# Heavy-lift multirotor drone

## Who needs it
Survey firms, relief teams and university labs buy from our catalogue. They need to carry tools, instruments or supplies over rivers, roofs and rough ground, and they do their own repairs.

## Targets
- Payload: 10 kg, slung underneath.
- Peak lift: at least 1.7 times the fully loaded weight.
- Loaded hover: at least 6 minutes on the pack below.
- Mass: 4 kg at most, without pack or cargo.
- Span in flying order: no more than 1.2 m by 1.2 m, to slide into a van.
- Forward camera view, set on the bench from level to 30° up.
- A damaged arm and its motor can be replaced with hand tools and no soldering.

## Works with
- The user's lithium pack: twelve cells, 44.4 V (50.4 V full), 12 Ah, 3 kg, held by 20 mm straps, with a QS8 plug.
- The user's two-legged cargo bridle, with snap hooks or 25 mm webbing. Its legs hang no flatter than 45°.
- A 915 MHz radio link and 5.8 GHz analogue video.

## Conditions
- Dry weather, up to 40 °C.
- Lands on paved ground or a landing mat, after the cargo has been set down.

## Volume and cost
- 400 a year.
- Catalogue price about €3,900 without pack, so parts and labour must stay under €1,500.

## Our shop
- We do light machining and electronics assembly.
- We don't work carbon fibre.
- There is one assembly bench, so work should split into units that are finished and tested on their own.

The designer's answer:

## What 10 kg asks of each rotor

Cargo is 10 kg and the pack 3 kg. I budget 3.0 kg for the craft, but aluminium arms and complete boards bring my estimate nearer 3.4 kg, so I size for 16.4 kg, or 161 N. Each of four rotors then hovers at 40 N. The brief's 1.7 times needs 68 N each; I design for 79 N.

At full thrust the craft pulls almost 2 g, so I count 20 N for each kilogram carried: 200 N on the cargo points and 60 N under the pack.

## Four rotors, and how large

| Choice | Taken | Alternative | Why it loses |
| --- | --- | --- | --- |
| Rotors | four, 457 mm | six of the same in a ring | even their narrower width is at least (1 + √3) × 457 = 1,249 mm, over the 1.2 m limit |
| | | eight, stacked in pairs | twice the motors: four more of these stators and magnet rings alone add 4 × 0.19 = 0.76 kg to about 3.4 kg, over the 4 kg limit |
| Propeller | 457 mm, four blades | 559 mm | saves about 18% of hover power, but leaves only 608 - 559 = 49 mm between discs, and at 79 N needs 2.1 × 559/457 = 2.6 N m, over the motor's 2.5 |
| Arm | 18 × 15 × 1.2 mm tube | solid bar, 18 × 10 mm | 133 g against 50 g, a third less stiff, and no room for wires |
| Landing | short feet under the motors | tall skids | the slung cargo is set down first, so skids only add mass |

The motors stand 860 mm apart on the diagonal. Neighbouring axes are 608 mm apart, which leaves 151 mm between discs and a span of 608 + 457 = 1,065 mm. That goes into the van without folding joints. The price of four rotors is that the craft can't stay up if one drive fails. Over a roof that means up to 17 kg falling, with the craft at its 4 kg limit, so it needs a parachute that fires by itself and stops the rotors. Its size, its place and the least height at which it still works have to be worked out and tested, and it adds to the cost.

## Getting the lift into the frame

A rotor at 79 N acts 279 mm beyond the mouth of the arm's socket, which makes 22 N m. The tube's section modulus is about 293 mm³, so it sees 75 MPa, well below the yield of 6061-T6. The tube is bonded 30 mm deep into a closed socket, so no hole weakens it where it bends most.

One thin plate couldn't hold that moment in bending, so two plates, the top one 3 mm and the lower one 4 mm thick, stand 42 mm apart and take it as a couple: 79 × 290 / 45.5 = 504 N in each. Screws in clearance holes could slip under that. Each root block therefore has an 8.8 mm boss in the top plate and two 4 mm pins in the lower one. Six standoffs hold the plates apart elsewhere.

## Hanging the cargo

The bridle's legs pull down and inward, 100 N each way per side at 45°. Hung from the lower plate, the cargo would bend the laminate between the arms, so a metal rail runs along each side from root block to root block. The cargo's weight goes almost straight to the arms. Each rail has a 12 × 28 mm eye. Taken as a simple beam, with only the bar inside the eye counted, it reaches about 250 MPa. That is half the yield of 7075-T6, but nearly all of 6061's.

## The drive

The propeller sits straight on the motor's shaft, with no gearing.

| | Needed (estimate) | Available |
| --- | --- | --- |
| Loaded hover, 4,800 rpm | 1.05 N m | 1.4 N m rated |
| Peak, 6,700 rpm | 2.1 N m | 45 A × 0.056 N m/A = 2.5 N m |

At 170 rpm/V the pack gives 7,550 rpm unloaded, which leaves some speed for voltage drop.

Two pins carry torque from bell to propeller. Lift passes through the nut, the shaft and its end screw to the lower bearing, which bears up against a shoulder in the base. The upper bearing slides on a wave washer, so heat can't jam the pair. Propellers turn in two hands but all nuts have the same thread, so each nut has a brass-tipped set screw.

## Wires and heat

Three 14 AWG wires run inside each arm to a keyed plug in the back of its root block. The four-channel speed controller lies on a heat sink with 15 fins, above vents in the lower plate. I estimate 28 W at 40 K over the air, so 80 °C on a 40 °C day; the controller eases off from 100 °C. The motors' supply has no fuse, because one that blew would drop the craft. Video has a fused 12 V converter of its own, so a fault there can't stop the rotors.

The transmitter sits near the nose, with its aerial at the tail. The satellite receiver has open sky on a shelf behind the top plate.

## What each piece is made of

| Pieces | Material | Process and what it asks |
| --- | --- | --- |
| Two plates | phenolic laminate | routed; rounded inside corners |
| Arms | aluminium 6061-T6 | stock tube, sawn and drilled |
| Root blocks, motor mounts, nut bars | aluminium 6061-T6 | milled |
| Standoffs, cup washers, bearing spacers | aluminium 6061-T6 | turned |
| Cargo rails | aluminium 7075-T6 | laser-cut flat, edges milled |
| Motor bases, bell caps | aluminium 6061-T6 | turned, then milled |
| Flux rings | mild steel S235 | turned, painted |
| Shafts | stainless steel 420 | turned, hardened, ground |
| Propeller nuts | aluminium 7075-T6 | turned, then milled |
| Propellers | PA6-GF30 | injection moulded; draft, even walls |
| Feet | TPU | injection moulded; draft |
| Camera yoke, plug holder | PA12 | printed |
| Heat sink | aluminium 6063-T6 | skived |
| Two circuit boards | FR4 | placed and reflowed |

Laminate and aluminium follow from the shop's limit on carbon fibre. Cost decides three more: the stators are bought wound, the rails stay flat, and the yoke and plug holder are printed because 400 a year don't earn a mould. The 1,600 feet and 800 propellers of each hand do.

Bearings, magnets, plugs, camera, transmitter, receivers and aerials are also bought.

## Bench order and repair

Each arm is built as a unit: motor, mount, foot, tube, root block and plug. Meanwhile the lower plate receives its standoffs, transmitter, heat sink, speed controller and rails. The arms drop in, with their pins in the lower plate, are screwed from below and plugged in. Flight controller, camera and top plate follow, and propellers come last. Nothing is soldered in the airframe. Each arm's motor can be run through its plug beforehand, and each channel of the speed controller loaded at its own test terminal.

To change an arm, the user takes off the pack, the aerial and its nut, then the top plate with its ten screws, removes two screws under the arm and pulls its plug. Lifting the whole top plate is the cost of letting both plates carry the arms.

## Check against the brief

One need is missed: to come down safely when a drive fails. The model below still lacks the parachute, and no craft goes to a customer before it has one.

| Target | Verdict |
| --- | --- |
| 10 kg payload | to be tested: arms and rails have ample margin. With one rotor at its peak, a 3 mm lower plate would see an estimated 41 MPa in its front waist, of a lasting 50. That is a margin of 1.2 where flight structures usually take 1.5, so this plate is 4 mm thick: 41 × 3/4 = 31 MPa, a margin of 1.6, for about 60 g more. That beats 1.5 by only 8%, on an estimate, so a load test must confirm it before release, and the waist must be widened if it falls short. The heads of the boards' long screws sit 1 mm deep in it, so that the screws reach right through their lock nuts |
| 1.7 times the weight | to be tested: 4 × 79 / 161 = 1.96 on estimated thrust, or 1.89 if the craft grows to 4 kg. Air at 40 °C is 8% thinner than at 15 °C, which leaves 1.74; if measured thrust doesn't bear that out, the propeller or the speed limit must change |
| 6 minutes loaded | to be tested: about 55 A, so 80% of 12 Ah gives 10 minutes; I expect 8 with wind and voltage sag |
| 4 kg | open: about 3.45 kg as drawn, on the estimate and before wires, and over my own 3.0 kg budget. That leaves 4 - 3.45 = 0.55 kg for the wires, at about 0.13 kg, and for the parachute, whose mass isn't known yet |
| 1.2 m span | met, 1,065 mm |
| Camera, level to 30° | met, up to 35° |
| Arm change without soldering | met, with the top plate off |
| User's pack, bridle, radio and video | met: QS8 plug, 16 × 22 mm strap openings, 12 × 28 mm eyes, 915 MHz and 5.8 GHz units |
| Dry, 40 °C | to be tested; motors and boards are open, so rain is out |
| Paved ground | not shown: the belly's screw heads clear it by only 11 mm at rest. How far the arms and TPU feet give in a 1 m/s landing has to be worked out, and the feet made longer if that closes the gap |
| 400 a year | suits the processes chosen; whether one bench can assemble eight a week has still to be timed |
| Under €1,500 | not costed; four drives, bought stators, flat rails and stock tube serve it, but the parachute comes on top, and parts and labour must be priced before release |

One weakness remains in the arms. With about 0.5 kg at its tip, an arm's first mode is near √(21,000 / 0.5) / 2π = 33 Hz. An empty hover turns at 50 Hz, so every run-up passes through the resonance. Balanced bells and propellers keep it small, and it needs a test.

design.py (build123d, millimetres) builds the pieces and their assembly, and ends with product, the parts list, where each made piece names the folder of its shop programs. Its other words: bodies: what moves as one, the first standing still; joins: how the copies of a body hold; joints: a tree, each at 0 in the pose drawn; flexible: thin and springy; cables: drawn only; order: each copy with the way it comes from, and how far; show: about six seconds of the product at work; carries: the load of its use; yearly: how many are made in a year; spec: the ratings, loads, sizes and flows of such a product; drives: what moves each axis; tools: tool points with their payload; balances: it walks, flies, swims or balances. Part 1 of 2:

FILE: design.py
"""D18-4X heavy-lift quadcopter: 860 mm X frame, four 6018 outrunners, 18 x 6 inch four-blade propellers. The nose is toward -y."""

import math

from build123d import *


# ---------------------------------------------------------------- fasteners
PITCH = {2: 0.4, 3: 0.5, 4: 0.7, 5: 0.8}
TAP_DRILL = {3: 2.5, 4: 3.3, 5: 4.2}
CLEAR = {2: 2.4, 3: 3.4, 4: 4.5, 5: 5.5}
BUTTON_HEAD = {2: (3.5, 1.1, 1.3), 3: (5.7, 1.65, 2), 4: (7.6, 2.2, 2.5), 5: (9.5, 2.75, 3)}  # ISO 7380: across, high, key
SUNK_HEAD_D = 6.72  # ISO 10642 M3
DRILL_POINT = 118
LEAD_IN = 0.4
GLUE_PLAY = 0.08
ON_FLOOR = (Align.CENTER, Align.CENTER, Align.MIN)
HANGING = (Align.CENTER, Align.CENTER, Align.MAX)

# ---------------------------------------------------------------- layout
WHEELBASE = 860
MOTOR_R = WHEELBASE / 2
ROTORS = {"near left": (225, 1), "near right": (315, -1), "far right": (45, 1), "far left": (135, -1)}  # heading of the arm; 1 turns anticlockwise
ARM_HEADINGS = [heading for heading, _ in ROTORS.values()]
PLATE_T, LOWER_T = 3, 4  # top plate, and the lower one, whose front waist is stressed most
PLATE_GAP = 42
DECK_Z = 18  # top of the lower plate
ROOF_Z = DECK_Z + PLATE_GAP  # underside of the top plate

# ---------------------------------------------------------------- plates: right half from nose to tail, as x, y, corner radius
TOP_OUTLINE = [(15, -121, 3), (24, -100, 4), (57, -100, 4), (71, -116, 4), (99, -125, 10), (116, -113, 10), (128, -85, 10), (118, -67, 10), (75, -66, 14),
               (75, -20, 4), (100, 10, 8), (114, 20, 8), (120, 38, 12), (111, 56, 12), (115, 116, 8), (90, 121, 20), (54, 142, 10), (47, 159, 8)]
LOWER_OUTLINE = [(56, -102, 60), (98, -117.5, 6), (116, -100, 6), (122, -76, 10), (84, -60, 32), (84, 21, 14), (115, 23, 10), (121, 70, 12), (113, 88, 10),
                 (116, 102, 6), (100, 118, 6), (88, 119, 10), (54, 142, 10), (47, 159, 8)]
OPENINGS = [(-30, 44), (30, 44), (0, -49)]  # for the battery straps
OPENING_SIZE = (16, 22, 2.5)
VENTS = [(0, 92, 40, 44), *[(side * x, *rest) for x, *rest in ((33, 12, 22, 56), (67, 12, 14, 56), (56, 88, 28, 36)) for side in (-1, 1)]]  # in the lower plate: x, y, width, length
VENT_CORNER = 6
STANDOFFS = [(side * x, y) for x, y in ((43, -86), (99, 36), (39, 141)) for side in (-1, 1)]
STANDOFF_D = 12
SPIGOT_D, SPIGOT_H = 10, 3  # at the top of each standoff; the front pair carries the camera's yoke
M5_THREAD, M5_DRILLED = 11, 14.5
CUP_D, CUP_H, CUP_FLOOR, CUP_RECESS, CUP_EDGE = 19, 3, 1.5, 11, 1.2

# ---------------------------------------------------------------- arms
ARM_W, ARM_H, ARM_WALL, ARM_CORNER = 18, 15, 1.2, 3  # hollow, with the phase wires inside
ARM_FROM, ARM_TO = 121, 394
ROOT_ROOF, ROOT_FLOOR, BOND_PLAY, SOCKET_LEAD = 4, 3, 0.2, 0.6
ARM_Z = ROOF_Z - ROOT_ROOF - ARM_H  # underside of the arms, seat of the motors
ROOT_R = 140  # the bolt above each root block, from which the block's lengths count
ROOT_BACK, ROOT_OUT, ROOT_W, ROOT_BEVEL = -29, 11, 24, 1.5
ROOT_LEG_W, ROOT_FLANGE, ROOT_FILLET, ROOT_STEP_X = 10, 7, 4.5, -6.5
BOSS_D, BOSS_H, BOSS_EDGE, BOSS_HOLE_D = 8.8, 2.8, 0.6, 9  # takes the top plate's shear
ROOT_PIN_D, ROOT_PIN_L, ROOT_PINS_X, ROOT_PIN_PRESS, ROOT_PIN_PLAY = 4, 14, (7, -20.5), 0.03, 0.1  # ISO 2338; they locate the block on the lower plate
ROOT_PIN_SUNK, ROOT_PIN_DRILL = ROOT_PIN_L - BOSS_H, (3.8, 12.5)
RAIL_SCREW_X = -12
MOTOR_PLUG, MOTOR_PLUG_SUNK, MOTOR_PLUG_PITCH, WIRE_WAY = (21, 9, 20), 4, 6.5, (18, 7)  # MR60, in the back of the root block
WIRE_FAN = 13  # behind the plug, the wires close up from the pitch of its poles to pass the arm's end
MOTOR_SOCKET_L, MOTOR_SOCKET_NOSE, MOTOR_PLUG_WALL, BULLET_D, BULLET_GRIP = 16, 8, 1, 3.5, 0.06
MOTOR_PLUG_R = ROOT_R + ROOT_BACK + MOTOR_PLUG_SUNK
TIP_SCREWS_R = (361, 378)
NUT_BAR_L, NUT_BAR_W, NUT_BAR_T, NUT_BAR_LIP, NUT_BAR_RAMP = 39, 11.8, 5, (4, 1.1), 30  # its lip stops on the arm's end, and its ramp keeps the wires off that edge
TONGUE_FROM, TONGUE_T = 354, 8
PAD_FROM, PAD_TO, PAD_W, PAD_T, PAD_CORNER, PAD_FILLET = -24, 30, 38, 4.5, 6, 3.5
PAD_STEP_X = PAD_FROM - PAD_FILLET - 1
PAD_RELIEF_D, PAD_VENT_D, PAD_VENTS = 16, 10, [(-16, 0), (16, 0)]
TONGUE_BORE_D, TONGUE_BORE_DEPTH = 8.5, 1.6
MOTOR_PCD = 30  # four M4, the usual face of 60 mm outrunners
MOTOR_SCREWS = [(MOTOR_PCD / 2 * math.cos(math.radians(a)), MOTOR_PCD / 2 * math.sin(math.radians(a))) for a in (45, 135, 225, 315)]

# ---------------------------------------------------------------- feet
FOOT_WALL, FOOT_PLAY, FOOT_DRAFT = 1.8, 0.5, 3
SHOE_Z, SHOE_ROUND, TIP_ROUND = 23, 4.5, 3.5  # underside of the shoe round the motor mount, and the rounds of shoe and tip
LEG_ROWS = [(0, 9, 25, 17, 5, 1.1), (8, 7, 27.5, 23, 5.5, 1.1), (15, 4, 29.5, 29, 6, 1.2), (21, -1, 30.6, 34.5, 7, 1.6), (27, -12, 31.2, 38, 7.5, 2.5)]  # z, x from, x to, width, corner, walls at the back
FOOT_SCREWS = [(-3, -14), (-3, 14)]
FOOT_BOSS_D, FOOT_BORE_D, FOOT_SEAT_T = 9.4, 6.2, 3.5
FOOT_RIB_X, FOOT_RIB_T, FOOT_DRAIN_X, FOOT_DRAIN_D = 18.5, 1.2, 14, 2.5

# ---------------------------------------------------------------- cargo rails: one along each side, from root block to root block
RAIL_X, RAIL_W, RAIL_T, RAIL_TAB_R, RAIL_FILLET, RAIL_EDGE = 88, 8, 5, (119.5, 128), 3, 1
EYE_SIZE, EYE_BAR = (12, 28, 4), 6  # for a snap hook or 25 mm webbing; the two legs of the load's bridle meet under the middle
EYE_X = RAIL_X + (RAIL_W + EYE_SIZE[0]) / 2

# ---------------------------------------------------------------- motors: heights from the seat
BELL_D, BELL_FROM, RING_TO, BELL_TO = 66, 8, 31, 38
RING_BORE, RING_EDGE, RING_PLAY = 63.6, 0.2, 0.04
GROOVE_D, GROOVE_FROM, GROOVE_W = 64.4, 32, 1.5
STATOR_D, STATOR_BORE, STATOR_FROM, STATOR_H, SLOTS, POLES = 60, 38, 10, 18, 24, 28
STATOR_TO = STATOR_FROM + STATOR_H
YOKE_D, TOOTH_W, SHOE_T, SLOT_MOUTH = 42.5, 2.6, 0.9, 1.8
COIL_FROM, COIL_TO, COIL_W, COIL_END = 21.6, 28.6, (5.1, 6.9), 2.5
LEAD_X, LEAD_SIZE, LEAD_Z = -28, (5, 12, 6.5), 3.2  # where the three leads leave the winding
AIR_GAP, MAGNET_GAP, CAGE_T = 0.3, 1.1, 0.5
BEARING_BORE, BEARING_D, BEARING_W, BEARING_INNER_D, BEARING_OUTER_BORE = 10, 19, 5, 12.9, 13.4  # 6800-2Z
BEARINGS_Z, BEARING_SEAT_D = (5, 27), BEARING_D + 0.02  # a slip fit: the lower one takes retaining compound, which holds when the base is hot
WAVE_OD, WAVE_ID, WAVE_T, WAVE_HIGH = 18.6, 15.3, 0.25, 1  # 1.9 free: it presses the upper outer ring, which slides, with 25 N
BASE_H = BEARINGS_Z[1] + BEARING_W
BASE_D, BASE_T, BASE_SHOULDER_D, BASE_NECK_D, BASE_BORE = 50, 3, 41, 22, 16
SCALLOP_R, SCALLOP_AT = 13, 34
DUCT_R, DUCT_W, DUCT_ARCS, DUCT_STEP = 14.5, 6.4, (32, 58), 13.5  # ducts through the stator seat, longer above the screws
BASE_THREAD, BASE_DRILLED = 9, 10.5
CAP_BORE, CAP_UNDER, CAP_CONE_D, CAP_CONE_TO, CAP_HUB_D, SEAT_Z = 61.6, 35, 44, 41, 22, 46
WINDOWS, WINDOW_FROM, WINDOW_TO, SPOKE_W, WINDOW_CORNER = 6, 14, 30.3, 4, 2.3
PIN_D, PIN_L, PIN_R, PIN_SUNK, PIN_HOLE_D = 3, 10, 8, 6, 3.05  # drive pins, ISO 2338
COLLAR_D, SHAFT_SHORT, SHAFT_PRESS, SHAFT_PLAY = 12.5, 0.5, 0.03, 0.04
STUD_D, STUD_PITCH, STUD_L, RELIEF_D, RELIEF_W = 10, 1, 11, 8.6, 2  # M10 x 1
SHAFT_THREAD, SHAFT_DRILLED, SHAFT_HOLLOW_D, SHAFT_HOLLOW = 9, 12, 4.5, 42
SPACER_D, SPACER_BORE = 12.4, 10.1
WASHER_D, WASHER_BORE, WASHER_T = 12, 4.3, 1  # ISO 7093 M4

# ---------------------------------------------------------------- propellers: heights from the middle of the hub
PROP_D, BLADES, ROOT_ANGLE, TIP_RISE = 457, 4, 24, 1.5
PROP_PITCH, CAMBER, TRAILING_LAND = 152, 0.06, 0.7  # 40 N and 1.05 N m at 4,800 rpm, 79 N and 2.1 N m at 6,700
BLADE_ROWS = [(15, 8, 7, 5.4), (25, 9.5, 8.8, 5.1), (35, 11.3, 12.2, 4.7), (45, 12.8, 16, 4.3), (57, 14, 18.4, 4), (70, 14.8, 18.4, 3.8), (85, 15.3, 17.4, 3.5), (100, 15.5, 16.3, 3.2),
              (120, 15.6, 14.8, 2.9), (140, 15.2, 13.2, 2.6), (160, 14.6, 11.8, 2.3), (178, 13.8, 10.6, 2), (194, 12.9, 9.6, 1.8), (208, 11.6, 8.8, 1.6), (218, 9, 8.2, 1.4),
              (224, 5.2, 8, 1.2), (PROP_D / 2, -1, 7.8, 1)]  # radius, leading edge ahead, trailing edge behind, thickness
HUB_D, HUB_H, HUB_EDGE, HUB_DRAFT = 40, 11, 1.5, 1.5
HUB_WALL, HUB_BOSS_D, HUB_RIB, CORE_DRAFT = 2.8, 16, 3.6, 1
SOCKET_D, SOCKET_DEPTH, SOCKET_BOSS_D = 3.3, 5, 6.6  # for the drive pins
NUT_FLANGE_D, NUT_FLANGE_T, NUT_CONE_TO, NUT_AF, NUT_CORNERS, NUT_HEX_TO, NUT_DOME_D, NUT_H = 24, 1.2, 3, 16, 18, 10, 15, 19
NUT_THREAD, NUT_DRILLED = 12.5, 14.5
LOCK_Z = 6  # a brass-tipped M3 set screw in one corner locks the nut
NUT_Z = SEAT_Z + HUB_H

# ---------------------------------------------------------------- catalogue units
LOCK_D = 3  # thread, major diameter
LOCK_L = 4  # length with the tip
LOCK_PITCH = 0.5  # thread pitch, coarse
LOCK_KEY = 1.5  # hexagon socket, across flats
LOCK_SOCKET = 1.2  # socket depth
LOCK_TIP = 1.4  # tip diameter
LOCK_OUT = 0.7  # how far the tip stands out
LOCK_IN = 0.8  # how deep the tip sits in the screw
POST_D, POST_L = 5, 15  # round, tapped M3 right through
PILLAR_M = 3  # thread, major diameter
PILLAR_L = 6  # length
PILLAR_AF = 5.5  # width across flats
PILLAR_DEPTH = 3  # thread depth from each end; half of L where it runs right through
SLEEVE_D = 6  # outer diameter
SLEEVE_BORE = 3.2  # plain bore, or the thread's major diameter
SLEEVE_L = 3  # length
SLEEVE_EDGE = 0.2  # edge break outside
SLEEVE_LEAD = 0.15  # chamfer of the bore

# ---------------------------------------------------------------- board stack
STACK = 30.5  # the usual M3 pattern of flight controllers
STACK_SUNK, STACK_BORE_D = 1, 7  # the screws' heads sit this deep in the lower plate, so that the screws reach through their lock nuts
STACK_HOLES = [(x * STACK / 2, y * STACK / 2) for x in (-1, 1) for y in (-1, 1)]
BOARD_T, BOARD_CORNER, ESC_HOLE_D, FC_HOLE_D = 1.6, 3, 3.2, 4
GROMMET_D, GROMMET_LIP = 6.5, 1.5
SINK_T, SINK_L, SINK_FINS, SINK_FIN_T, SINK_FIN_H = 2, 74, 15, 0.6, 14  # the fins hang along the flight path, over the lower plate's vents: 28 W at about 40 K
SINK_PITCH = STACK / 5
SINK_W = (SINK_FINS - 1) * SINK_PITCH + SINK_FIN_T
SINK_Z = DECK_Z + POST_L + SINK_T  # its flat face
FILLER_X, FILLER_SKIN, FILLER_L = (19.6, 24.8, 38), 0.7, 72  # up to the board's copper, and a skin under the lower transistors
ESC_Z = SINK_Z + SLEEVE_L
FC_Z = ESC_Z + BOARD_T + PILLAR_L + GROMMET_LIP
ESC_W, ESC_FROM, ESC_TO = 92, -49, 76
PHASE_X, PHASE_PITCH, PHASE_HOLE_D = 42, 12, 2.8
PHASE_ROWS = [(k + 0.5) * PHASE_PITCH for k in range(3)]
TERMINAL_AT = (43, 38.3)  # a terminal for each channel's load test
POLE_X, POLE_Y, POLE_HOLE_D = 8, 54, 4.8  # battery pads
VIDEO_POWER_X = 13
FC_SIZE = 56
CAMERA_SOCKET_X, VIDEO_SOCKET_X, RECEIVER_SOCKET_X = -13, 13, -8

# ---------------------------------------------------------------- video, radio and battery plug
VTX_SIZE, VTX_Y, VTX_FINS, VTX_FIN_PITCH, VTX_FIN_T, VTX_FIN_H, VTX_RIB = (62, 36, 15), -78, 9, 7.5, 2, 8, 4
VTX_SCREWS = [(x * 25, y * 10) for x in (-1, 1) for y in (-1, 1)]
VTX_THREAD, VTX_PORT_X, VTX_PORT_Z, VTX_FAN = 6, 21, 3.5, (25, 11)
CAMERA_W, CAMERA_L, LENS_D, LENS_L, CAMERA_Y, CAMERA_Z = 19, 18, 14, 10, -106, 43  # 19 mm micro camera, its lens at the top plate's nose
CAMERA_TILT = 15  # its two screws clamp it anywhere from level to 35 degrees up
YOKE_W, YOKE_PLAY, CHEEK_T, CHEEK_R = 14, 0.3, 2, 5
AERIAL_Y, AERIAL_H, AERIAL_STEM_D, AERIAL_FOOT_D, AERIAL_HEAD = 132, 147, 5.5, 15, (27, 19)
SMA_D, SMA_PITCH, SMA_HOLE_D, SMA_AF, SMA_L, SMA_NUT_T, SMA_BODY_H = 6.35, 0.706, 6.5, 8, 10, 1.8, 9  # SMA, 1/4-36
SMA_GRIP = 4.5
PLUG_SIZE, PLUG_Y, PLUG_GROOVE, PLUG_CUP = (32, 26, 16), 145, (4, 1), (8, 7)  # QS8
HOLDER_L, HOLDER_WALL, HOLDER_ROOF, HOLDER_PLAY, HOLDER_SCREW_X, HOLDER_EAR = 14, 2.5, 6, 0.3, 21.5, 9
INSERT_D, INSERT_L = 4, 5.7
DIPOLE_Y, DIPOLE_L, DIPOLE_D, DIPOLE_BLOCK = 166, 156, 2.6, (12, 6, 5)  # half a wave at 915 MHz
GNSS_SIZE, GNSS_Y, SHELF_T = (20, 20, 7), 182, 3  # behind the top plate, under open sky
DIPOLE_Z = DECK_Z + PLUG_SIZE[2] + HOLDER_ROOF
RECEIVER_SIZE, RECEIVER_AT, TAPE_T = (13, 22, 4), (-32, 104), 1
COAX_D, COAX_X, COAX_H, CLIP_W, CLIPS_Y = 2.5, 52, 3, 9, (-30, 60)  # RG316 in two clips on the lower plate


def mirrored(half):
    return half + [(-x, y, r) for x, y, r in reversed(half)]


def on_arm(r, heading):
    return r * math.cos(math.radians(heading)), r * math.sin(math.radians(heading))


ROOT_BOLTS = [on_arm(ROOT_R, a) for a in ARM_HEADINGS]
RAIL_SCREWS = [on_arm(ROOT_R + RAIL_SCREW_X, a) for a in ARM_HEADINGS]
ROOT_PINS = [on_arm(ROOT_R + x, a) for a in ARM_HEADINGS for x in ROOT_PINS_X]
HOLDER_SCREWS = [(side * HOLDER_SCREW_X, PLUG_Y) for side in (-1, 1)]
DECK_SCREWS = [(x, VTX_Y + y) for x, y in VTX_SCREWS] + HOLDER_SCREWS


def rounded_outline(corners):
    """A face through corners (x, y, radius)."""
    with BuildSketch(mode=Mode.PRIVATE) as outline:
        Polygon(*[c[:2] for c in corners], align=None)
        for radius in sorted({c[2] for c in corners} - {0}):
            fillet([v for v in outline.vertices() if any(r == radius and math.hypot(v.X - x, v.Y - y) < 0.001 for x, y, r in corners)], radius)
    return outline.sketch


def half_section(points):
    """The face that is revolved about z, through points (radius, height)."""
    with BuildSketch(Plane.XZ, mode=Mode.PRIVATE) as section:
        Polygon(*points, align=None)
    return section.sketch


def blind_hole(d, depth, core, drilled):
    """A hole up from z = 0: d across to depth, then the drill's size and its point."""
    point = core / 2 / math.tan(math.radians(DRILL_POINT / 2))
    steps = [(d / 2, depth), (core / 2, depth)] if d != core else []
    with BuildPart(mode=Mode.PRIVATE) as hole:
        revolve(half_section([(0, 0), (d / 2, 0), *steps, (core / 2, drilled), (0, drilled + point)]), Axis.Z)
    return hole.part


# ================================================================ frame
def make_top_plate():
    with BuildPart() as plate:
        extrude(rounded_outline(mirrored(TOP_OUTLINE)), PLATE_T, dir=(0, 0, 1))
        with BuildSketch():
            with Locations(*OPENINGS):
                RectangleRounded(*OPENING_SIZE)
            with Locations(*STANDOFFS):
                Circle(CLEAR[5] / 2)
            with Locations(*ROOT_BOLTS):
                Circle(BOSS_HOLE_D / 2)
            with Locations((0, AERIAL_Y)):
                Circle(SMA_HOLE_D / 2)
        extrude(amount=PLATE_T, mode=Mode.SUBTRACT)
    return plate.part


def make_lower_plate():
    with BuildPart() as plate:
        extrude(rounded_outline(mirrored(LOWER_OUTLINE)), LOWER_T, dir=(0, 0, 1))
        with BuildSketch():
            for x, y, width, length in VENTS:
                with Locations((x, y)):
                    RectangleRounded(width, length, VENT_CORNER)
            with Locations(*STANDOFFS, *ROOT_BOLTS, *RAIL_SCREWS):
                Circle(CLEAR[5] / 2)
            with Locations(*ROOT_PINS):
                Circle((ROOT_PIN_D + ROOT_PIN_PLAY) / 2)
            with Locations(*DECK_SCREWS):
                Circle(CLEAR[3] / 2)
        extrude(amount=LOWER_T, mode=Mode.SUBTRACT)
        with Locations(*STACK_HOLES):
            Cylinder(STACK_BORE_D / 2, STACK_SUNK, align=ON_FLOOR, mode=Mode.SUBTRACT)
        with Locations(*[Location((x, y, STACK_SUNK), (180, 0, 0)) for x, y in STACK_HOLES]):
            CounterSinkHole(CLEAR[3] / 2, SUNK_HEAD_D / 2, counter_sink_angle=90)
    return plate.part


def make_standoff():
    r, spigot, shoulder, e = STANDOFF_D / 2, SPIGOT_D / 2, PLATE_GAP - SPIGOT_H, LEAD_IN
    with BuildPart() as standoff:
        revolve(half_section([(0, 0), (r - e, 0), (r, e), (r, shoulder), (spigot, shoulder), (spigot, PLATE_GAP - e), (spigot - e, PLATE_GAP), (0, PLATE_GAP)]), Axis.Z)
        with Locations((0, 0, 0), Location((0, 0, PLATE_GAP), (180, 0, 0))):
            add(blind_hole(5, M5_THREAD, TAP_DRILL[5], M5_DRILLED), mode=Mode.SUBTRACT)
    return standoff.part


def make_cup_washer():
    with BuildPart() as washer:
        Cylinder(CUP_D / 2, CUP_H, align=ON_FLOOR)
        chamfer(washer.edges().sort_by(Axis.Z)[-1], CUP_EDGE)
        with Locations((0, 0, CUP_H)):
            CounterBoreHole(CLEAR[5] / 2, CUP_RECESS / 2, CUP_H - CUP_FLOOR)
    return washer.part


ROOT_LEG_H, ROOT_AXIS_Z = ARM_Z - ROOT_FLOOR - DECK_Z, ARM_Z + ARM_H / 2 - DECK_Z


def root_outline(leg):
    """The root block from above: its head, or the T-shaped leg under it."""
    w, neck = ROOT_W / 2, ROOT_OUT - ROOT_FLANGE
    half = [(ROOT_OUT, w - ROOT_BEVEL, 0), (ROOT_OUT - ROOT_BEVEL, w, 0)]
    half += [(neck, w, 0), (neck, ROOT_LEG_W / 2, ROOT_FILLET), (ROOT_BACK, ROOT_LEG_W / 2, 2)] if leg else [(ROOT_BACK, w, 0)]
    return rounded_outline(half + [(x, -y, r) for x, y, r in reversed(half)])


def root_openings():
    """Across the arm: its socket, the way for the wires, and the plug's pocket."""
    with BuildSketch(Plane.YZ.offset(ROOT_OUT), mode=Mode.PRIVATE) as socket, Locations((0, ROOT_AXIS_Z)):
        RectangleRounded(ARM_W + BOND_PLAY, ARM_H + BOND_PLAY, ARM_CORNER + BOND_PLAY / 2)
    with BuildSketch(Plane.YZ.offset(ROOT_BACK), mode=Mode.PRIVATE) as way, Locations((0, ROOT_AXIS_Z)):
        SlotOverall(*WIRE_WAY)
    with BuildSketch(Plane.YZ.offset(ROOT_BACK), mode=Mode.PRIVATE) as pocket, Locations((0, ROOT_AXIS_Z)):
        SlotOverall(MOTOR_PLUG[0] + BOND_PLAY, MOTOR_PLUG[1] + BOND_PLAY)
    return socket.sketch, way.sketch, pocket.sketch


def make_root_block():
    socket, way, pocket = root_openings()
    with BuildPart() as block:
        extrude(root_outline(leg=True), ROOT_LEG_H, dir=(0, 0, 1))
        extrude(Pos(0, 0, ROOT_LEG_H) * root_outline(leg=False), PLATE_GAP - ROOT_LEG_H, dir=(0, 0, 1))
        with Locations((ROOT_STEP_X, 0)):
            Box(ROOT_W, ROOT_W, RAIL_T, align=(Align.MAX, Align.CENTER, Align.MIN), mode=Mode.SUBTRACT)
        with Locations((0, 0, PLATE_GAP)):
            Cylinder(BOSS_D / 2, BOSS_H, align=ON_FLOOR)
        chamfer(block.edges().sort_by(Axis.Z)[-1], BOSS_EDGE)
        extrude(socket, ROOT_R + ROOT_OUT - ARM_FROM, dir=(-1, 0, 0), mode=Mode.SUBTRACT)
        extrude(way, ARM_FROM - ROOT_R - ROOT_BACK, dir=(1, 0, 0), mode=Mode.SUBTRACT)
        extrude(pocket, MOTOR_PLUG_SUNK, dir=(1, 0, 0), mode=Mode.SUBTRACT)
        for end, lead in ((-1, SOCKET_LEAD), (0, LEAD_IN)):
            chamfer(block.faces().sort_by(Axis.X)[end].inner_wires()[0].edges(), lead)
        with Locations((0, 0, ROOT_AXIS_Z)):
            Cylinder(5 / 2, PLATE_GAP, align=ON_FLOOR, mode=Mode.SUBTRACT)
        with Locations((0, 0, 0), (RAIL_SCREW_X, 0, RAIL_T)):
            add(blind_hole(5, M5_THREAD, TAP_DRILL[5], M5_DRILLED), mode=Mode.SUBTRACT)
        with Locations(*[(x, 0) for x in ROOT_PINS_X]):
            add(blind_hole(ROOT_PIN_D - ROOT_PIN_PRESS, ROOT_PIN_SUNK, *ROOT_PIN_DRILL), mode=Mode.SUBTRACT)
    return block.part


def make_arm():
    with BuildPart() as arm:
        with BuildSketch(Plane.YZ):
            RectangleRounded(ARM_W, ARM_H, ARM_CORNER)
            RectangleRounded(ARM_W - 2 * ARM_WALL, ARM_H - 2 * ARM_WALL, ARM_CORNER - ARM_WALL, mode=Mode.SUBTRACT)
        extrude(amount=ARM_TO - ARM_FROM)
        with Locations(*[(r - ARM_FROM, 0) for r in TIP_SCREWS_R]):
            Cylinder(CLEAR[4] / 2, ARM_H, align=HANGING, mode=Mode.SUBTRACT)
    return arm.part


NUT_BAR_RUN = NUT_BAR_T / math.tan(math.radians(NUT_BAR_RAMP))


def make_nut_bar():
    """The origin lies on the arm's floor, at its end."""
    lip, drop = NUT_BAR_LIP
    with BuildPart() as bar:
        with BuildSketch(Plane.XZ):
            Polygon((-NUT_BAR_L, 0), (0, 0), (0, -drop), (lip, -drop), (lip, 0), (lip - NUT_BAR_RUN, NUT_BAR_T), (-NUT_BAR_L, NUT_BAR_T), align=None)
        extrude(amount=NUT_BAR_W / 2, both=True)
        with Locations(*[(r - ARM_TO, 0) for r in TIP_SCREWS_R]):
            Hole(4 / 2)
    return bar.part


def mount_outline():
    half = [(PAD_TO, PAD_W / 2, PAD_CORNER), (PAD_FROM, PAD_W / 2, PAD_CORNER), (PAD_FROM, ARM_W / 2, PAD_FILLET), (TONGUE_FROM - MOTOR_R, ARM_W / 2, 2)]
    return rounded_outline(half + [(x, -y, r) for x, y, r in reversed(half)])


def make_motor_mount():
    with BuildPart() as mount:
        extrude(mount_outline(), TONGUE_T, dir=(0, 0, -1))
        with Locations((PAD_STEP_X, 0, -PAD_T)):
            Box(2 * PAD_W, 2 * PAD_W, TONGUE_T, align=(Align.MIN, Align.CENTER, Align.MAX), mode=Mode.SUBTRACT)
        Hole(PAD_RELIEF_D / 2)
        with Locations(*PAD_VENTS):
            Hole(PAD_VENT_D / 2)
        with Locations(*MOTOR_SCREWS):
            Hole(CLEAR[4] / 2)
        with Locations(*FOOT_SCREWS):
            Hole(3 / 2)
        with Locations(*[Location((r - MOTOR_R, 0, -TONGUE_T), (180, 0, 0)) for r in TIP_SCREWS_R]):
            CounterBoreHole(CLEAR[4] / 2, TONGUE_BORE_D / 2, TONGUE_BORE_DEPTH)
    return mount.part


def foot_body(wall):
    """The foot's outside, or with a wall the room in it."""
    rim, lean = FOOT_PLAY + FOOT_WALL - wall, (ARM_Z - SHOE_Z - wall) * math.tan(math.radians(FOOT_DRAFT))
    shoe = [(z, PAD_FROM - out, PAD_TO + out, PAD_W + 2 * out, PAD_CORNER + out) for z, out in ((SHOE_Z + wall, rim - lean), (ARM_Z, rim))]
    leg = [(max(z, wall), x0 + back * wall, x1 - wall, w - 2.2 * wall, r - wall) for z, x0, x1, w, r, back in LEG_ROWS]
    with BuildPart(mode=Mode.PRIVATE) as body:
        for rows, edge in ((shoe, SHOE_ROUND), (leg, TIP_ROUND)):
            with BuildPart() as section:
                for z, x0, x1, w, r in rows:
                    with BuildSketch(Plane.XY.offset(z)):
                        with Locations(((x0 + x1) / 2, 0)):
                            RectangleRounded(x1 - x0, w, r)
                loft()
                fillet(section.faces().sort_by(Axis.Z)[0].edges(), edge - wall)
    return body.part


def taper(height, draft=CORE_DRAFT):
    return height * math.tan(math.radians(draft))


def foot_bores():
    """Where the two screw heads sit."""
    seat = ARM_Z - PAD_T - FOOT_SEAT_T
    with BuildPart(mode=Mode.PRIVATE) as bores:
        with Locations(*FOOT_SCREWS):
            Cone(FOOT_BORE_D / 2 + taper(seat), FOOT_BORE_D / 2, seat, align=ON_FLOOR)
    return bores.part


def foot_room():
    """The room in the foot, round its bosses and rib, with the screw holes, the drain and the notch for the mount's tongue."""
    ledge = ARM_Z - PAD_T
    with BuildPart(mode=Mode.PRIVATE) as room:
        add(foot_body(FOOT_WALL))
        with BuildSketch(Plane.YZ.offset(PAD_FROM - 2 * FOOT_WALL)):
            with Locations((0, ARM_Z)):
                Trapezoid(ARM_W + 2 * PAD_FILLET + 1, PAD_T + FOOT_PLAY, 90 - FOOT_DRAFT, rotation=180, align=(Align.CENTER, Align.MIN))
        extrude(amount=4 * FOOT_WALL)
        with BuildSketch(Plane.XY.offset(ledge)):
            with Locations(*[(x, y + math.copysign(FOOT_BOSS_D / 2, y)) for x, y in FOOT_SCREWS]):
                SlotCenterToCenter(FOOT_BOSS_D, FOOT_BOSS_D, rotation=90)
        extrude(amount=-ledge, taper=-CORE_DRAFT, mode=Mode.SUBTRACT)
        with BuildSketch(Plane.XZ):
            with Locations((FOOT_RIB_X, 0)):
                Trapezoid(FOOT_RIB_T + 2 * taper(ledge, 0.6), ledge, 89.4, align=(Align.CENTER, Align.MIN))
        extrude(amount=PAD_W, both=True, mode=Mode.SUBTRACT)
        with Locations(*[(x, y, ledge) for x, y in FOOT_SCREWS]):
            Cone(CLEAR[3] / 2, CLEAR[3] / 2 + taper(FOOT_SEAT_T), FOOT_SEAT_T, align=HANGING)
        with Locations((FOOT_DRAIN_X, 0)):
            Cylinder(FOOT_DRAIN_D / 2, 2 * FOOT_WALL, align=ON_FLOOR)
    return room.part


def make_foot():
    with BuildPart() as foot:
        add(foot_body(0))
        add(foot_room(), mode=Mode.SUBTRACT)
        add(foot_bores(), mode=Mode.SUBTRACT)
    return foot.part


def rail_outline():
    inner, outer, eye_out, eye_end = RAIL_X - RAIL_W / 2, RAIL_X + RAIL_W / 2, EYE_X + EYE_SIZE[0] / 2 + EYE_BAR, EYE_SIZE[1] / 2 + EYE_BAR
    half = [(eye_out, eye_end, EYE_SIZE[2] + EYE_BAR), (outer, eye_end, EYE_BAR), (outer, RAIL_X, 0), (inner, RAIL_X, 0)]
    with BuildSketch(mode=Mode.PRIVATE) as outline:
        add(rounded_outline(half + [(x, -y, r) for x, y, r in reversed(half)]))
        with Locations(*[Location(on_arm(sum(RAIL_TAB_R) / 2, heading), heading) for heading in (-45, 45)]):
            SlotCenterToCenter(RAIL_TAB_R[1] - RAIL_TAB_R[0], ROOT_LEG_W)
        fillet([v for v in outline.vertices() if abs(v.Y) > 2 * eye_end and round(v.X, 3) in (inner, outer)], RAIL_FILLET)
        with Locations((EYE_X, 0)):
            RectangleRounded(*EYE_SIZE, mode=Mode.SUBTRACT)
    return outline.sketch


RAIL_HOLES = {d: [on_arm(ROOT_R + x, heading) for heading in (-45, 45)] for d, x in ((CLEAR[5], RAIL_SCREW_X), (ROOT_PIN_D + 2 * ROOT_PIN_PLAY, ROOT_PINS_X[1]))}


def make_cargo_rail():
    with BuildPart() as rail:
        extrude(rail_outline(), RAIL_T, dir=(0, 0, 1))
        chamfer(rail.edges().filter_by(Plane.XY), RAIL_EDGE)
        for d, places in RAIL_HOLES.items():
            with Locations(*places):
                Hole(d / 2)
    return rail.part


YOKE_X, YOKE_Y = STANDOFFS[1]


def make_camera_yoke():
    """A bar between the front standoffs, with two cheeks that reach forward under the nose. The origin lies in the middle of its top."""
    pivot = (CAMERA_Y - YOKE_Y, CAMERA_Z - ROOF_Z)
    front, chin = pivot[0] - CHEEK_R, pivot[1] - CHEEK_R
    with BuildPart() as yoke:
        with BuildSketch():
            SlotCenterToCenter(2 * YOKE_X, YOKE_W)
            with GridLocations(2 * YOKE_X, 0, 2, 1):
                Circle((SPIGOT_D + YOKE_PLAY) / 2, mode=Mode.SUBTRACT)
        extrude(amount=-SPIGOT_H)
        with BuildSketch(*[Plane.YZ.offset(side * (CAMERA_W + CHEEK_T) / 2) for side in (-1, 1)]):
            add(rounded_outline([(YOKE_W / 2, 0, 0), (front, 0, 2), (front, chin, CHEEK_R), (pivot[0] + CHEEK_R, chin, CHEEK_R), (YOKE_W / 2, -SPIGOT_H, 0)]))
            with Locations(pivot):
                Circle(CLEAR[2] / 2, mode=Mode.SUBTRACT)
        extrude(amount=CHEEK_T / 2, both=True)
    return yoke.part


def make_plug_holder():
    """A bridge over the battery plug, with a rib in the plug's groove, and a shelf that stands the radio dipole and the satellite receiver off the plates."""
    w, h = PLUG_SIZE[0] + 2 * HOLDER_PLAY, PLUG_SIZE[2]
    shelf_w, reach = GNSS_SIZE[0] + 2, GNSS_Y - PLUG_Y + GNSS_SIZE[1] / 2 + 1
    with BuildPart() as holder:
        Box(w + 2 * HOLDER_WALL, HOLDER_L, h + HOLDER_ROOF, align=ON_FLOOR)
        with BuildSketch():
            SlotCenterToCenter(2 * HOLDER_SCREW_X, HOLDER_EAR)
        extrude(amount=HOLDER_EAR)
        with BuildSketch(Plane.XY.offset(h + HOLDER_ROOF)):
            with Locations((0, reach / 2)):
                RectangleRounded(shelf_w, reach, 2)
        extrude(amount=-SHELF_T)
        with Locations((0, DIPOLE_Y - PLUG_Y + DIPOLE_BLOCK[1] / 2 + 1.2, h + HOLDER_ROOF)):
            Box(DIPOLE_BLOCK[0] - 2, 2, 3, align=ON_FLOOR)
        for y in (-1, 1):
            with Locations((0, y * (PLUG_GROOVE[0] / 2 - HOLDER_PLAY + HOLDER_L / 2), 0)):
                Box(w, HOLDER_L, h + HOLDER_PLAY, align=ON_FLOOR, mode=Mode.SUBTRACT)
        Box(w - 2 * PLUG_GROOVE[1], HOLDER_L, h - PLUG_GROOVE[1], align=ON_FLOOR, mode=Mode.SUBTRACT)
        with GridLocations(2 * HOLDER_SCREW_X, 0, 2, 1):
            Cylinder(INSERT_D / 2, INSERT_L + 1.5, align=ON_FLOOR, mode=Mode.SUBTRACT)
    return holder.part


# ================================================================ motors
def base_section():
    seat, (low, high), e = (STATOR_BORE - GLUE_PLAY) / 2, BEARINGS_Z, LEAD_IN
    bore, shoulder = BEARING_SEAT_D / 2, BASE_SHOULDER_D / 2
    outside = [(BASE_D / 2, 0), (BASE_D / 2, BASE_T), (shoulder, BASE_T), (shoulder, STATOR_FROM), (seat, STATOR_FROM), (seat, STATOR_TO - e), (seat - e, STATOR_TO),
               (BASE_NECK_D / 2, STATOR_TO), (BASE_NECK_D / 2, BASE_H)]
    inside = [(bore + e, BASE_H), (bore, BASE_H - e), (bore, high - WAVE_HIGH), (BASE_BORE / 2, high - WAVE_HIGH), (BASE_BORE / 2, low + BEARING_W), (bore, low + BEARING_W), (bore, e), (bore + e, 0)]
    return outside, inside


def base_duct(arc):
    with BuildSketch(mode=Mode.PRIVATE) as duct:
        SlotArc(Edge.make_circle(DUCT_R, start_angle=-arc / 2, end_angle=arc / 2), DUCT_W)
    return duct.sketch


def make_motor_base():
    outside, inside = base_section()
    with BuildPart() as base:
        revolve(half_section(outside + inside), Axis.Z)
        with PolarLocations(SCALLOP_AT, 4):
            Cylinder(SCALLOP_R, BASE_T, align=ON_FLOOR, mode=Mode.SUBTRACT)
        for arc, z in zip(DUCT_ARCS, (0, DUCT_STEP)):
            with BuildSketch(Plane.XY.offset(z)):
                with PolarLocations(0, 4):
                    add(base_duct(arc))
            extrude(amount=STATOR_TO - z, mode=Mode.SUBTRACT)
        with Locations(*MOTOR_SCREWS):
            add(blind_hole(4, BASE_THREAD, TAP_DRILL[4], BASE_DRILLED), mode=Mode.SUBTRACT)
    return base.part


def make_stator_core():
    with BuildPart() as core:
        with BuildSketch(Plane.XY.offset(STATOR_FROM)):
            Circle(STATOR_D / 2)
            Circle(STATOR_D / 2 - SHOE_T, mode=Mode.SUBTRACT)
            with PolarLocations(STATOR_D / 2, SLOTS, 180 / SLOTS):
                Rectangle(4 * SHOE_T, SLOT_MOUTH, mode=Mode.SUBTRACT)
            with PolarLocations((STATOR_D - SHOE_T) / 4, SLOTS):
                Rectangle((STATOR_D - SHOE_T) / 2, TOOTH_W)
            Circle(YOKE_D / 2)
            Circle(STATOR_BORE / 2, mode=Mode.SUBTRACT)
        extrude(amount=STATOR_H)
    return core.part


def make_stator_winding():
    with BuildPart(mode=Mode.PRIVATE) as coil:
        for r, w in zip((COIL_FROM, COIL_TO), COIL_W):
            with BuildSketch(Plane.YZ.offset(r)):
                with Locations((0, STATOR_FROM + STATOR_H / 2)):
                    RectangleRounded(w, STATOR_H + 2 * COIL_END, 2)
        loft(ruled=True)
        with Locations((0, 0, STATOR_FROM)):
            Box(STATOR_D, TOOTH_W, STATOR_H, align=ON_FLOOR, mode=Mode.SUBTRACT)
    with BuildPart() as winding:
        with BuildSketch(Plane.XY.offset(STATOR_FROM - COIL_END - 1)):
            Circle(COIL_FROM + 3)
            Circle(COIL_FROM + 1, mode=Mode.SUBTRACT)
        extrude(amount=2)
        with Locations((LEAD_X, 0, STATOR_FROM - COIL_END + 0.5)):
            Box(*LEAD_SIZE, align=(Align.MIN, Align.CENTER, Align.MAX))
        with PolarLocations(0, SLOTS):
            add(coil.part)
    return winding.part


def make_magnet_ring():
    outer, inner = (RING_BORE - GLUE_PLAY) / 2, STATOR_D / 2 + AIR_GAP
    with BuildPart() as magnets:
        with BuildSketch(Plane.XY.offset(STATOR_FROM)):
            Circle(outer)
            Circle(inner, mode=Mode.SUBTRACT)
            with PolarLocations(inner, POLES):
                Rectangle(2 * (outer - inner - CAGE_T), MAGNET_GAP, mode=Mode.SUBTRACT)
        extrude(amount=STATOR_H)
    return magnets.part


def make_flux_ring():
    with BuildPart() as ring:
        with BuildSketch(Plane.XY.offset(BELL_FROM)):
            Circle(BELL_D / 2)
            Circle(RING_BORE / 2, mode=Mode.SUBTRACT)
        extrude(amount=RING_TO - BELL_FROM)
        chamfer(ring.edges().filter_by(GeomType.CIRCLE), RING_EDGE)
    return ring.part


def cap_section():
    spigot, rim, bore, e = (RING_BORE - RING_PLAY) / 2, BELL_D / 2, BEARING_BORE / 2, LEAD_IN
    skirt = [(spigot - 0.3, STATOR_TO), (spigot, STATOR_TO + 0.3), (spigot, RING_TO), (rim, RING_TO)]
    groove = [(rim, GROOVE_FROM), (GROOVE_D / 2, GROOVE_FROM), (GROOVE_D / 2, GROOVE_FROM + GROOVE_W), (rim, GROOVE_FROM + GROOVE_W)]
    crown = [(rim, BELL_TO - 0.8), (rim - 0.8, BELL_TO), (CAP_CONE_D / 2, BELL_TO), (CAP_HUB_D / 2, CAP_CONE_TO), (CAP_HUB_D / 2, SEAT_Z)]
    inside = [(bore, SEAT_Z), (bore, CAP_UNDER + e), (bore + e, CAP_UNDER), (CAP_BORE / 2, CAP_UNDER), (CAP_BORE / 2, STATOR_TO)]
    return skirt, groove, crown, inside


def cap_windows():
    with BuildSketch(mode=Mode.PRIVATE) as windows:
        Circle(WINDOW_TO)
        Circle(WINDOW_FROM, mode=Mode.SUBTRACT)
        with PolarLocations(WINDOW_TO / 2 + 1, WINDOWS, 180 / WINDOWS):
            Rectangle(WINDOW_TO, SPOKE_W, mode=Mode.SUBTRACT)
        fillet(windows.vertices(), WINDOW_CORNER)
    return windows.sketch


def make_bell_cap():
    with BuildPart() as cap:
        revolve(half_section(sum(cap_section(), [])), Axis.Z)
        extrude(cap_windows(), SEAT_Z, mode=Mode.SUBTRACT)
        with Locations(*[Location((x, 0, SEAT_Z), (180, 0, 0)) for x in (-PIN_R, PIN_R)]):
            Cylinder(PIN_HOLE_D / 2, PIN_SUNK, align=ON_FLOOR, mode=Mode.SUBTRACT)
    return cap.part


SHAFT_FROM, SHAFT_TO, STUD_FROM = BEARINGS_Z[0] + SHAFT_SHORT, NUT_Z + STUD_L, NUT_Z - 0.5


def shaft_section(stock=0.0):
    """Journal and stud ends, each from its tip to the collar's rim; stock is left for grinding."""
    journal, seat, pilot = (BEARING_BORE / 2 + more / 2 + stock for more in (0, SHAFT_PRESS, -SHAFT_PLAY))
    lower = [(journal - LEAD_IN - stock, SHAFT_FROM), (journal, SHAFT_FROM + LEAD_IN + stock), (journal, BASE_H), (COLLAR_D / 2, BASE_H)]
    upper = [(STUD_D / 2 - 0.7, SHAFT_TO), (STUD_D / 2, SHAFT_TO - 0.7), (STUD_D / 2, STUD_FROM + 0.7), (RELIEF_D / 2, STUD_FROM), (RELIEF_D / 2, STUD_FROM - RELIEF_W),
             (pilot, STUD_FROM - RELIEF_W), (pilot, SEAT_Z - 0.5), (seat, SEAT_Z - 1), (seat, CAP_UNDER), (COLLAR_D / 2, CAP_UNDER)]
    return lower, upper


def make_rotor_shaft():
    lower, upper = shaft_section()
    with BuildPart() as shaft:
        revolve(half_section([(0, SHAFT_FROM), *lower, *reversed(upper), (0, SHAFT_TO)]), Axis.Z)
        with Locations((0, 0, SHAFT_FROM)):
            add(blind_hole(4, SHAFT_THREAD, TAP_DRILL[4], SHAFT_DRILLED), mode=Mode.SUBTRACT)
        with Locations(Location((0, 0, SHAFT_TO), (180, 0, 0))):
            add(blind_hole(SHAFT_HOLLOW_D, SHAFT_HOLLOW, SHAFT_HOLLOW_D, SHAFT_HOLLOW), mode=Mode.SUBTRACT)
    return shaft.part


def make_ring(outside, bore, height):
    with BuildPart() as ring:
        Cylinder(outside / 2, height, align=ON_FLOOR)
        Hole(bore / 2)
    return ring.part


SPACER_L = BEARINGS_Z[1] - BEARINGS_Z[0] - BEARING_W


def make_bearing_spacer():
    return make_ring(SPACER_D, SPACER_BORE, SPACER_L)


# ================================================================ propellers
def chord_height(r, y):
    """The chord line at radius r, y ahead of the blade's axis: constant pitch, eased at the root, and coned up a little."""
    rise = PROP_PITCH / (2 * math.pi)
    slope = rise / (r**6 + (rise / math.tan(math.radians(ROOT_ANGLE)))**6) ** (1 / 6)
    return y * slope + TIP_RISE * (2 * r / PROP_D) ** 2


def camber_point(r, ahead, behind, s):
    """The blade's mean line at a share s of its chord, from the leading edge."""
    y = ahead - (ahead + behind) * s
    return Vector(r, y, chord_height(r, y) + 4 * CAMBER * (ahead + behind) * s * (1 - s))


def blade_section(r, ahead, behind, thick):
    """A four-digit NACA section with a land at its trailing edge."""
    points = []
    for k in range(-6, 7):
        u, s = k / 6, (k / 6) ** 2
        half = (thick - 0.55 * TRAILING_LAND) * (1.4845 * abs(u) - 0.63 * s - 1.758 * s**2 + 1.4215 * s**3 - 0.518 * s**4) + TRAILING_LAND / 2 * abs(u)
        points.append(camber_point(r, ahead, behind, s) + (0, 0, math.copysign(half, u)))
    return Face(Wire([Edge.make_spline(points, parameters=list(range(len(points)))), Edge.make_line(points[-1], points[0])]))


def make_propeller_ccw(bore=True):
    top, rim = HUB_H / 2, HUB_D / 2
    waist, deep = rim - taper(top, HUB_DRAFT), HUB_H - HUB_WALL
    with BuildPart(mode=Mode.PRIVATE) as blade:
        loft([blade_section(*row) for row in BLADE_ROWS])
    with BuildPart(mode=Mode.PRIVATE) as pockets:
        revolve(half_section([(HUB_BOSS_D / 2, -top), (rim - HUB_WALL, -top), (rim - HUB_WALL - taper(deep), deep - top), (HUB_BOSS_D / 2 + taper(deep), deep - top)]), Axis.Z)
        for plane in (Plane.XZ, Plane.YZ):
            with BuildSketch(plane):
                Trapezoid(HUB_RIB + 2 * taper(HUB_H), HUB_H, 90 - CORE_DRAFT, rotation=180)
            extrude(amount=HUB_D, both=True, mode=Mode.SUBTRACT)
        with PolarLocations(PIN_R, BLADES):
            Cone(SOCKET_BOSS_D / 2, SOCKET_BOSS_D / 2 + taper(HUB_H), HUB_H, mode=Mode.SUBTRACT)
    with BuildPart() as propeller:
        revolve(half_section([(0, -top), (waist, -top), (rim, 0), (waist, top), (0, top)]), Axis.Z)
        fillet(propeller.edges().sort_by(Axis.Z)[-1], HUB_EDGE)
        with PolarLocations(0, BLADES):
            add(blade.part)
        add(pockets.part, mode=Mode.SUBTRACT)
        with Locations((0, 0, -top)), PolarLocations(PIN_R, BLADES):
            Cone(SOCKET_D / 2 + taper(SOCKET_DEPTH, 0.6), SOCKET_D / 2, SOCKET_DEPTH, align=ON_FLOOR, mode=Mode.SUBTRACT)
        if bore:
            Cylinder(BEARING_BORE / 2, HUB_H, mode=Mode.SUBTRACT)
    return propeller.part


def make_propeller_cw(bore=True):
    with BuildPart() as propeller:
        add(mirror(make_propeller_ccw(bore), Plane.XZ, mode=Mode.PRIVATE))
    return propeller.part


def make_propeller_nut():
    dome = NUT_DOME_D / 2
    with BuildPart() as nut:
        revolve(half_section([(0, 0), (NUT_FLANGE_D / 2, 0), (NUT_FLANGE_D / 2, NUT_FLANGE_T), (NUT_CORNERS / 2, NUT_CONE_TO), (NUT_CORNERS / 2, NUT_HEX_TO - 1),
                              (NUT_AF / 2, NUT_HEX_TO), (dome, NUT_HEX_TO), (dome, NUT_H - dome), (0, NUT_H - dome)]), Axis.Z)
        with Locations((0, 0, NUT_H - dome)):
            Sphere(dome, arc_size1=0, align=ON_FLOOR)
        with BuildSketch(Plane.XY.offset(NUT_CONE_TO)):
            Circle(NUT_FLANGE_D / 2)
            RegularPolygon(NUT_AF / 2, 6, major_radius=False, mode=Mode.SUBTRACT)
        extrude(amount=NUT_HEX_TO, mode=Mode.SUBTRACT)
        add(blind_hole(STUD_D, NUT_THREAD, STUD_D - STUD_PITCH, NUT_DRILLED), mode=Mode.SUBTRACT)
        with BuildSketch(Plane.YZ):
            with Locations((0, LOCK_Z)):
                Circle(LOCK_D / 2)
        extrude(amount=NUT_CORNERS, mode=Mode.SUBTRACT)
    return nut.part


# ================================================================ boards
def make_board(width, front, back, hole_d):
    with BuildPart() as board:
        with BuildSketch():
            with Locations((0, (front + back) / 2)):
                RectangleRounded(width, back - front, BOARD_CORNER)
            with Locations(*STACK_HOLES):
                Circle(hole_d / 2, mode=Mode.SUBTRACT)
        extrude(amount=BOARD_T)
    return board.part

def make_speed_controller():
    with BuildPart() as board:
        add(make_board(ESC_W, ESC_FROM, ESC_TO, ESC_HOLE_D))
        with GridLocations(2 * PHASE_X, PHASE_PITCH, 2, 2 * len(PHASE_ROWS)):
            Hole(PHASE_HOLE_D / 2)
        with GridLocations(2 * TERMINAL_AT[0], 2 * TERMINAL_AT[1], 2, 2):
            Hole(PHASE_HOLE_D / 2)
        with Locations((-POLE_X, POLE_Y), (POLE_X, POLE_Y)):
            Hole(POLE_HOLE_D / 2)
    return board.part


def make_flight_controller():
    return make_board(FC_SIZE, -FC_SIZE / 2, FC_SIZE / 2, FC_HOLE_D)


def make_heat_sink():
    """Lies on its flat face, fins up."""
    with BuildPart() as sink:
        Box(SINK_W, SINK_L, SINK_T, align=ON_FLOOR)
        with Locations((0, 0, SINK_T)), GridLocations(SINK_PITCH, 0, SINK_FINS, 1):
            Box(SINK_FIN_T, SINK_L, SINK_FIN_H, align=ON_FLOOR)
        with Locations(*STACK_HOLES):
            Hole(CLEAR[3] / 2)
    return sink.part


# ================================================================ bought parts
def make_button_screw(d, length):
    across, high, key = BUTTON_HEAD[d]
    with BuildPart() as screw:
        with BuildSketch(Plane.XZ):
            with BuildLine():
                Polyline((0.2 * across + 0.1 * key, high), (0, high), (0, -length), (0.4 * d, -length), (d / 2, 0.1 * d - length), (d / 2, 0), (across / 2, 0), (across / 2, 0.15 * high))
                RadiusArc((across / 2, 0.15 * high), (0.2 * across + 0.1 * key, high), -0.55 * across)
            make_face()
        revolve(axis=Axis.Z)
        with BuildSketch(Plane.XY.offset(high)):
            RegularPolygon(key / 2, 6, major_radius=False)
        extrude(amount=-0.6 * high, mode=Mode.SUBTRACT)
    return screw.part


def make_camera_screw(length=5):
    with BuildPart() as screw:
        Cylinder(1.9, 2, align=ON_FLOOR)
        Cylinder(1, length, align=HANGING)
        with BuildSketch(Plane.XY.offset(2)):
            RegularPolygon(0.75, 6, major_radius=False)
        extrude(amount=-1.1, mode=Mode.SUBTRACT)
    return screw.part


def make_stack_screw(length=40):
    with BuildPart() as screw:
        revolve(half_section([(0, 0), (0, -length), (1.2, -length), (1.5, 0.3 - length), (1.5, 1.5 - SUNK_HEAD_D / 2), (SUNK_HEAD_D / 2, 0)]), Axis.Z)
        with BuildSketch():
            RegularPolygon(1, 6, major_radius=False)
        extrude(amount=-1.1, mode=Mode.SUBTRACT)
    return screw.part


def make_lock_screw():
    up = (Align.CENTER, Align.CENTER, Align.MIN)
    with BuildPart() as screw:
        with Locations((0, 0, LOCK_OUT)):
            Cylinder(LOCK_D / 2, LOCK_L - LOCK_OUT, align=up)
        chamfer(screw.edges().filter_by(GeomType.CIRCLE), 0.6 * LOCK_PITCH)
        with Locations((0, 0, LOCK_OUT)):
            Cylinder(LOCK_TIP / 2, LOCK_IN, align=up, mode=Mode.SUBTRACT)
        with BuildSketch(Plane.XY.offset(LOCK_L)):
            RegularPolygon(LOCK_KEY / 2, 6, major_radius=False)
        extrude(amount=-LOCK_SOCKET, mode=Mode.SUBTRACT)
    return screw.part


def make_lock_tip():
    with BuildPart() as tip:
        Cylinder(LOCK_TIP / 2, LOCK_OUT + LOCK_IN, align=(Align.CENTER, Align.CENTER, Align.MIN))
        chamfer(tip.edges().sort_by(Axis.Z)[0], 0.08 * LOCK_TIP)
    return tip.part


def make_pillar_standoff():
    up = (Align.CENTER, Align.CENTER, Align.MIN)
    with BuildPart() as standoff:
        Cylinder(0.59 * PILLAR_AF, PILLAR_L, align=up)
        chamfer(standoff.edges().filter_by(GeomType.CIRCLE), 0.08 * PILLAR_AF)  # turned ends, which cut the hexagon's corners
        with BuildSketch():
            RegularPolygon(PILLAR_AF / 2, 6, major_radius=False, rotation=30)
        extrude(amount=PILLAR_L, mode=Mode.INTERSECT)
        with Locations((0, 0, 0), (0, 0, PILLAR_L - PILLAR_DEPTH)):
            Cylinder(PILLAR_M / 2, PILLAR_DEPTH, align=up, mode=Mode.SUBTRACT)  # threads, at their major diameter
    return standoff.part


def make_sleeve_sleeve():
    with BuildPart() as sleeve:
        Cylinder(SLEEVE_D / 2, SLEEVE_L, align=(Align.CENTER, Align.CENTER, Align.MIN))
        chamfer(sleeve.edges().filter_by(GeomType.CIRCLE), SLEEVE_EDGE)
        Cylinder(SLEEVE_BORE / 2, SLEEVE_L, align=(Align.CENTER, Align.CENTER, Align.MIN), mode=Mode.SUBTRACT)
        chamfer(sleeve.edges().filter_by(GeomType.CIRCLE).sort_by(SortBy.RADIUS)[:2], SLEEVE_LEAD)
    return sleeve.part


def wave_helper(radius):
    turns = [math.radians(10 * i) for i in range(36)]
    wave = (WAVE_HIGH - WAVE_T) / 2
    return Edge.make_spline([(radius * math.cos(a), radius * math.sin(a), wave + wave * math.cos(3 * a)) for a in turns], periodic=True)


def make_wave_washer():
    with BuildPart() as washer:
        sheet = Face.make_surface_from_curves(wave_helper(WAVE_ID / 2), wave_helper(WAVE_OD / 2))  # the waved underside
        extrude(sheet, amount=WAVE_T, dir=(0, 0, 1))
    return washer.part


def make_gap_filler():
    near, step, far = FILLER_X
    with BuildPart() as filler:
        with BuildSketch(Plane.XZ):
            Polygon((near, 0), (far, 0), (far, FILLER_SKIN), (step, FILLER_SKIN), (step, SLEEVE_L), (near, SLEEVE_L), align=None)
        extrude(amount=FILLER_L / 2, both=True)
    return filler.part


def plug_section(inset):
    """An MR60 across its poles, smaller by inset all round. One flattened corner keys the nose."""
    w, h = MOTOR_PLUG[0] - 2 * inset, MOTOR_PLUG[1] - 2 * inset
    with BuildSketch(Plane.YZ, mode=Mode.PRIVATE) as section:
        SlotOverall(w, h)
        if inset:
            with Locations((w / 2, h / 2)):
                Rectangle(h * 0.7, h * 0.7, rotation=45, mode=Mode.SUBTRACT)
    return section.sketch


def bullets(d):
    with BuildSketch(Plane.YZ.offset(MOTOR_SOCKET_NOSE), mode=Mode.PRIVATE) as poles, GridLocations(MOTOR_PLUG_PITCH, 0, 3, 1):
        Circle(d / 2)
    return poles.sketch


def make_motor_plug():
    """Its mouth lies at the origin and faces -x; its three slit contacts spring into the socket."""
    with BuildPart() as plug:
        extrude(plug_section(0), MOTOR_PLUG[2], dir=(1, 0, 0))
        extrude(plug_section(MOTOR_PLUG_WALL - 0.1), MOTOR_SOCKET_NOSE, dir=(1, 0, 0), mode=Mode.SUBTRACT)
        extrude(bullets(BULLET_D), MOTOR_SOCKET_NOSE - 1, dir=(-1, 0, 0))
    return plug.part


def make_motor_socket():
    with BuildPart() as socket:
        extrude(plug_section(0), MOTOR_SOCKET_L, dir=(-1, 0, 0))
        extrude(plug_section(MOTOR_PLUG_WALL), MOTOR_SOCKET_NOSE, dir=(1, 0, 0))
        extrude(bullets(BULLET_D - BULLET_GRIP), MOTOR_SOCKET_NOSE, dir=(-1, 0, 0), mode=Mode.SUBTRACT)
    return socket.part


def make_cable_clip():
    with BuildPart() as clip:
        Box(CLIP_W, CLIP_W, 1.2, align=ON_FLOOR)
        Box(COAX_D + 2.5, CLIP_W / 2, COAX_H + COAX_D, align=ON_FLOOR)
        with Locations((0, 0, COAX_H)):
            Cylinder(COAX_D / 2 + 0.15, CLIP_W, rotation=(90, 0, 0), mode=Mode.SUBTRACT)
            Box(COAX_D - 0.7, CLIP_W, COAX_D, align=ON_FLOOR, mode=Mode.SUBTRACT)
    return clip.part


def make_nut(d, flats, height, collar=0):
    with BuildPart() as nut:
        with BuildSketch():
            RegularPolygon(flats / 2, 6, major_radius=False)
        extrude(amount=height)
        if collar:
            Cylinder(flats / 2 - 0.2, height + collar, align=ON_FLOOR)
        Hole(d / 2)
    return nut.part


def make_pin(d, length):
    with BuildPart() as pin:
        Cylinder(d / 2, length, align=ON_FLOOR)
        chamfer(pin.edges().filter_by(GeomType.CIRCLE), 0.1 * d)
    return pin.part


def make_insert():
    with BuildPart() as insert:
        Cylinder(INSERT_D / 2, INSERT_L, align=HANGING)
        Hole(3 / 2)
    return insert.part


def make_grommet():
    with BuildPart() as grommet:
        with Locations((0, 0, -GROMMET_LIP), (0, 0, BOARD_T)):
            Cylinder(GROMMET_D / 2, GROMMET_LIP, align=ON_FLOOR)
        Cylinder(FC_HOLE_D / 2, BOARD_T, align=ON_FLOOR)
        Hole(3.1 / 2)
    return grommet.part


def make_video_transmitter():
    w, length, h = VTX_SIZE
    with BuildPart() as unit:
        Box(w, length, h, align=ON_FLOOR)
        with GridLocations(VTX_FIN_PITCH, 0, VTX_FINS - 1, 1):
            with Locations((0, 0, h)):
                Box(VTX_FIN_PITCH - VTX_FIN_T, length, VTX_FIN_H, align=HANGING, mode=Mode.SUBTRACT)
            with Locations((0, -length / 2, 0)):
                Box(VTX_FIN_PITCH - VTX_FIN_T, 2 * VTX_RIB, h, align=ON_FLOOR, mode=Mode.SUBTRACT)
        with Locations((0, 0, h)):
            Cylinder(VTX_FAN[0] / 2, VTX_FIN_H, align=HANGING, mode=Mode.SUBTRACT)
            Cylinder(VTX_FAN[1] / 2, VTX_FIN_H, align=HANGING)  # the fan's hub
        with Locations((VTX_PORT_X, length / 2, VTX_PORT_Z)):
            Box(11, 2, 4.4)  # JST GH socket
        with Locations((w / 2, length / 4, VTX_PORT_Z)):
            Cylinder(2, 6, rotation=(0, 90, 0))  # MMCX socket
        with Locations(*VTX_SCREWS):
            Cylinder(3 / 2, VTX_THREAD, align=ON_FLOOR, mode=Mode.SUBTRACT)
    return unit.part
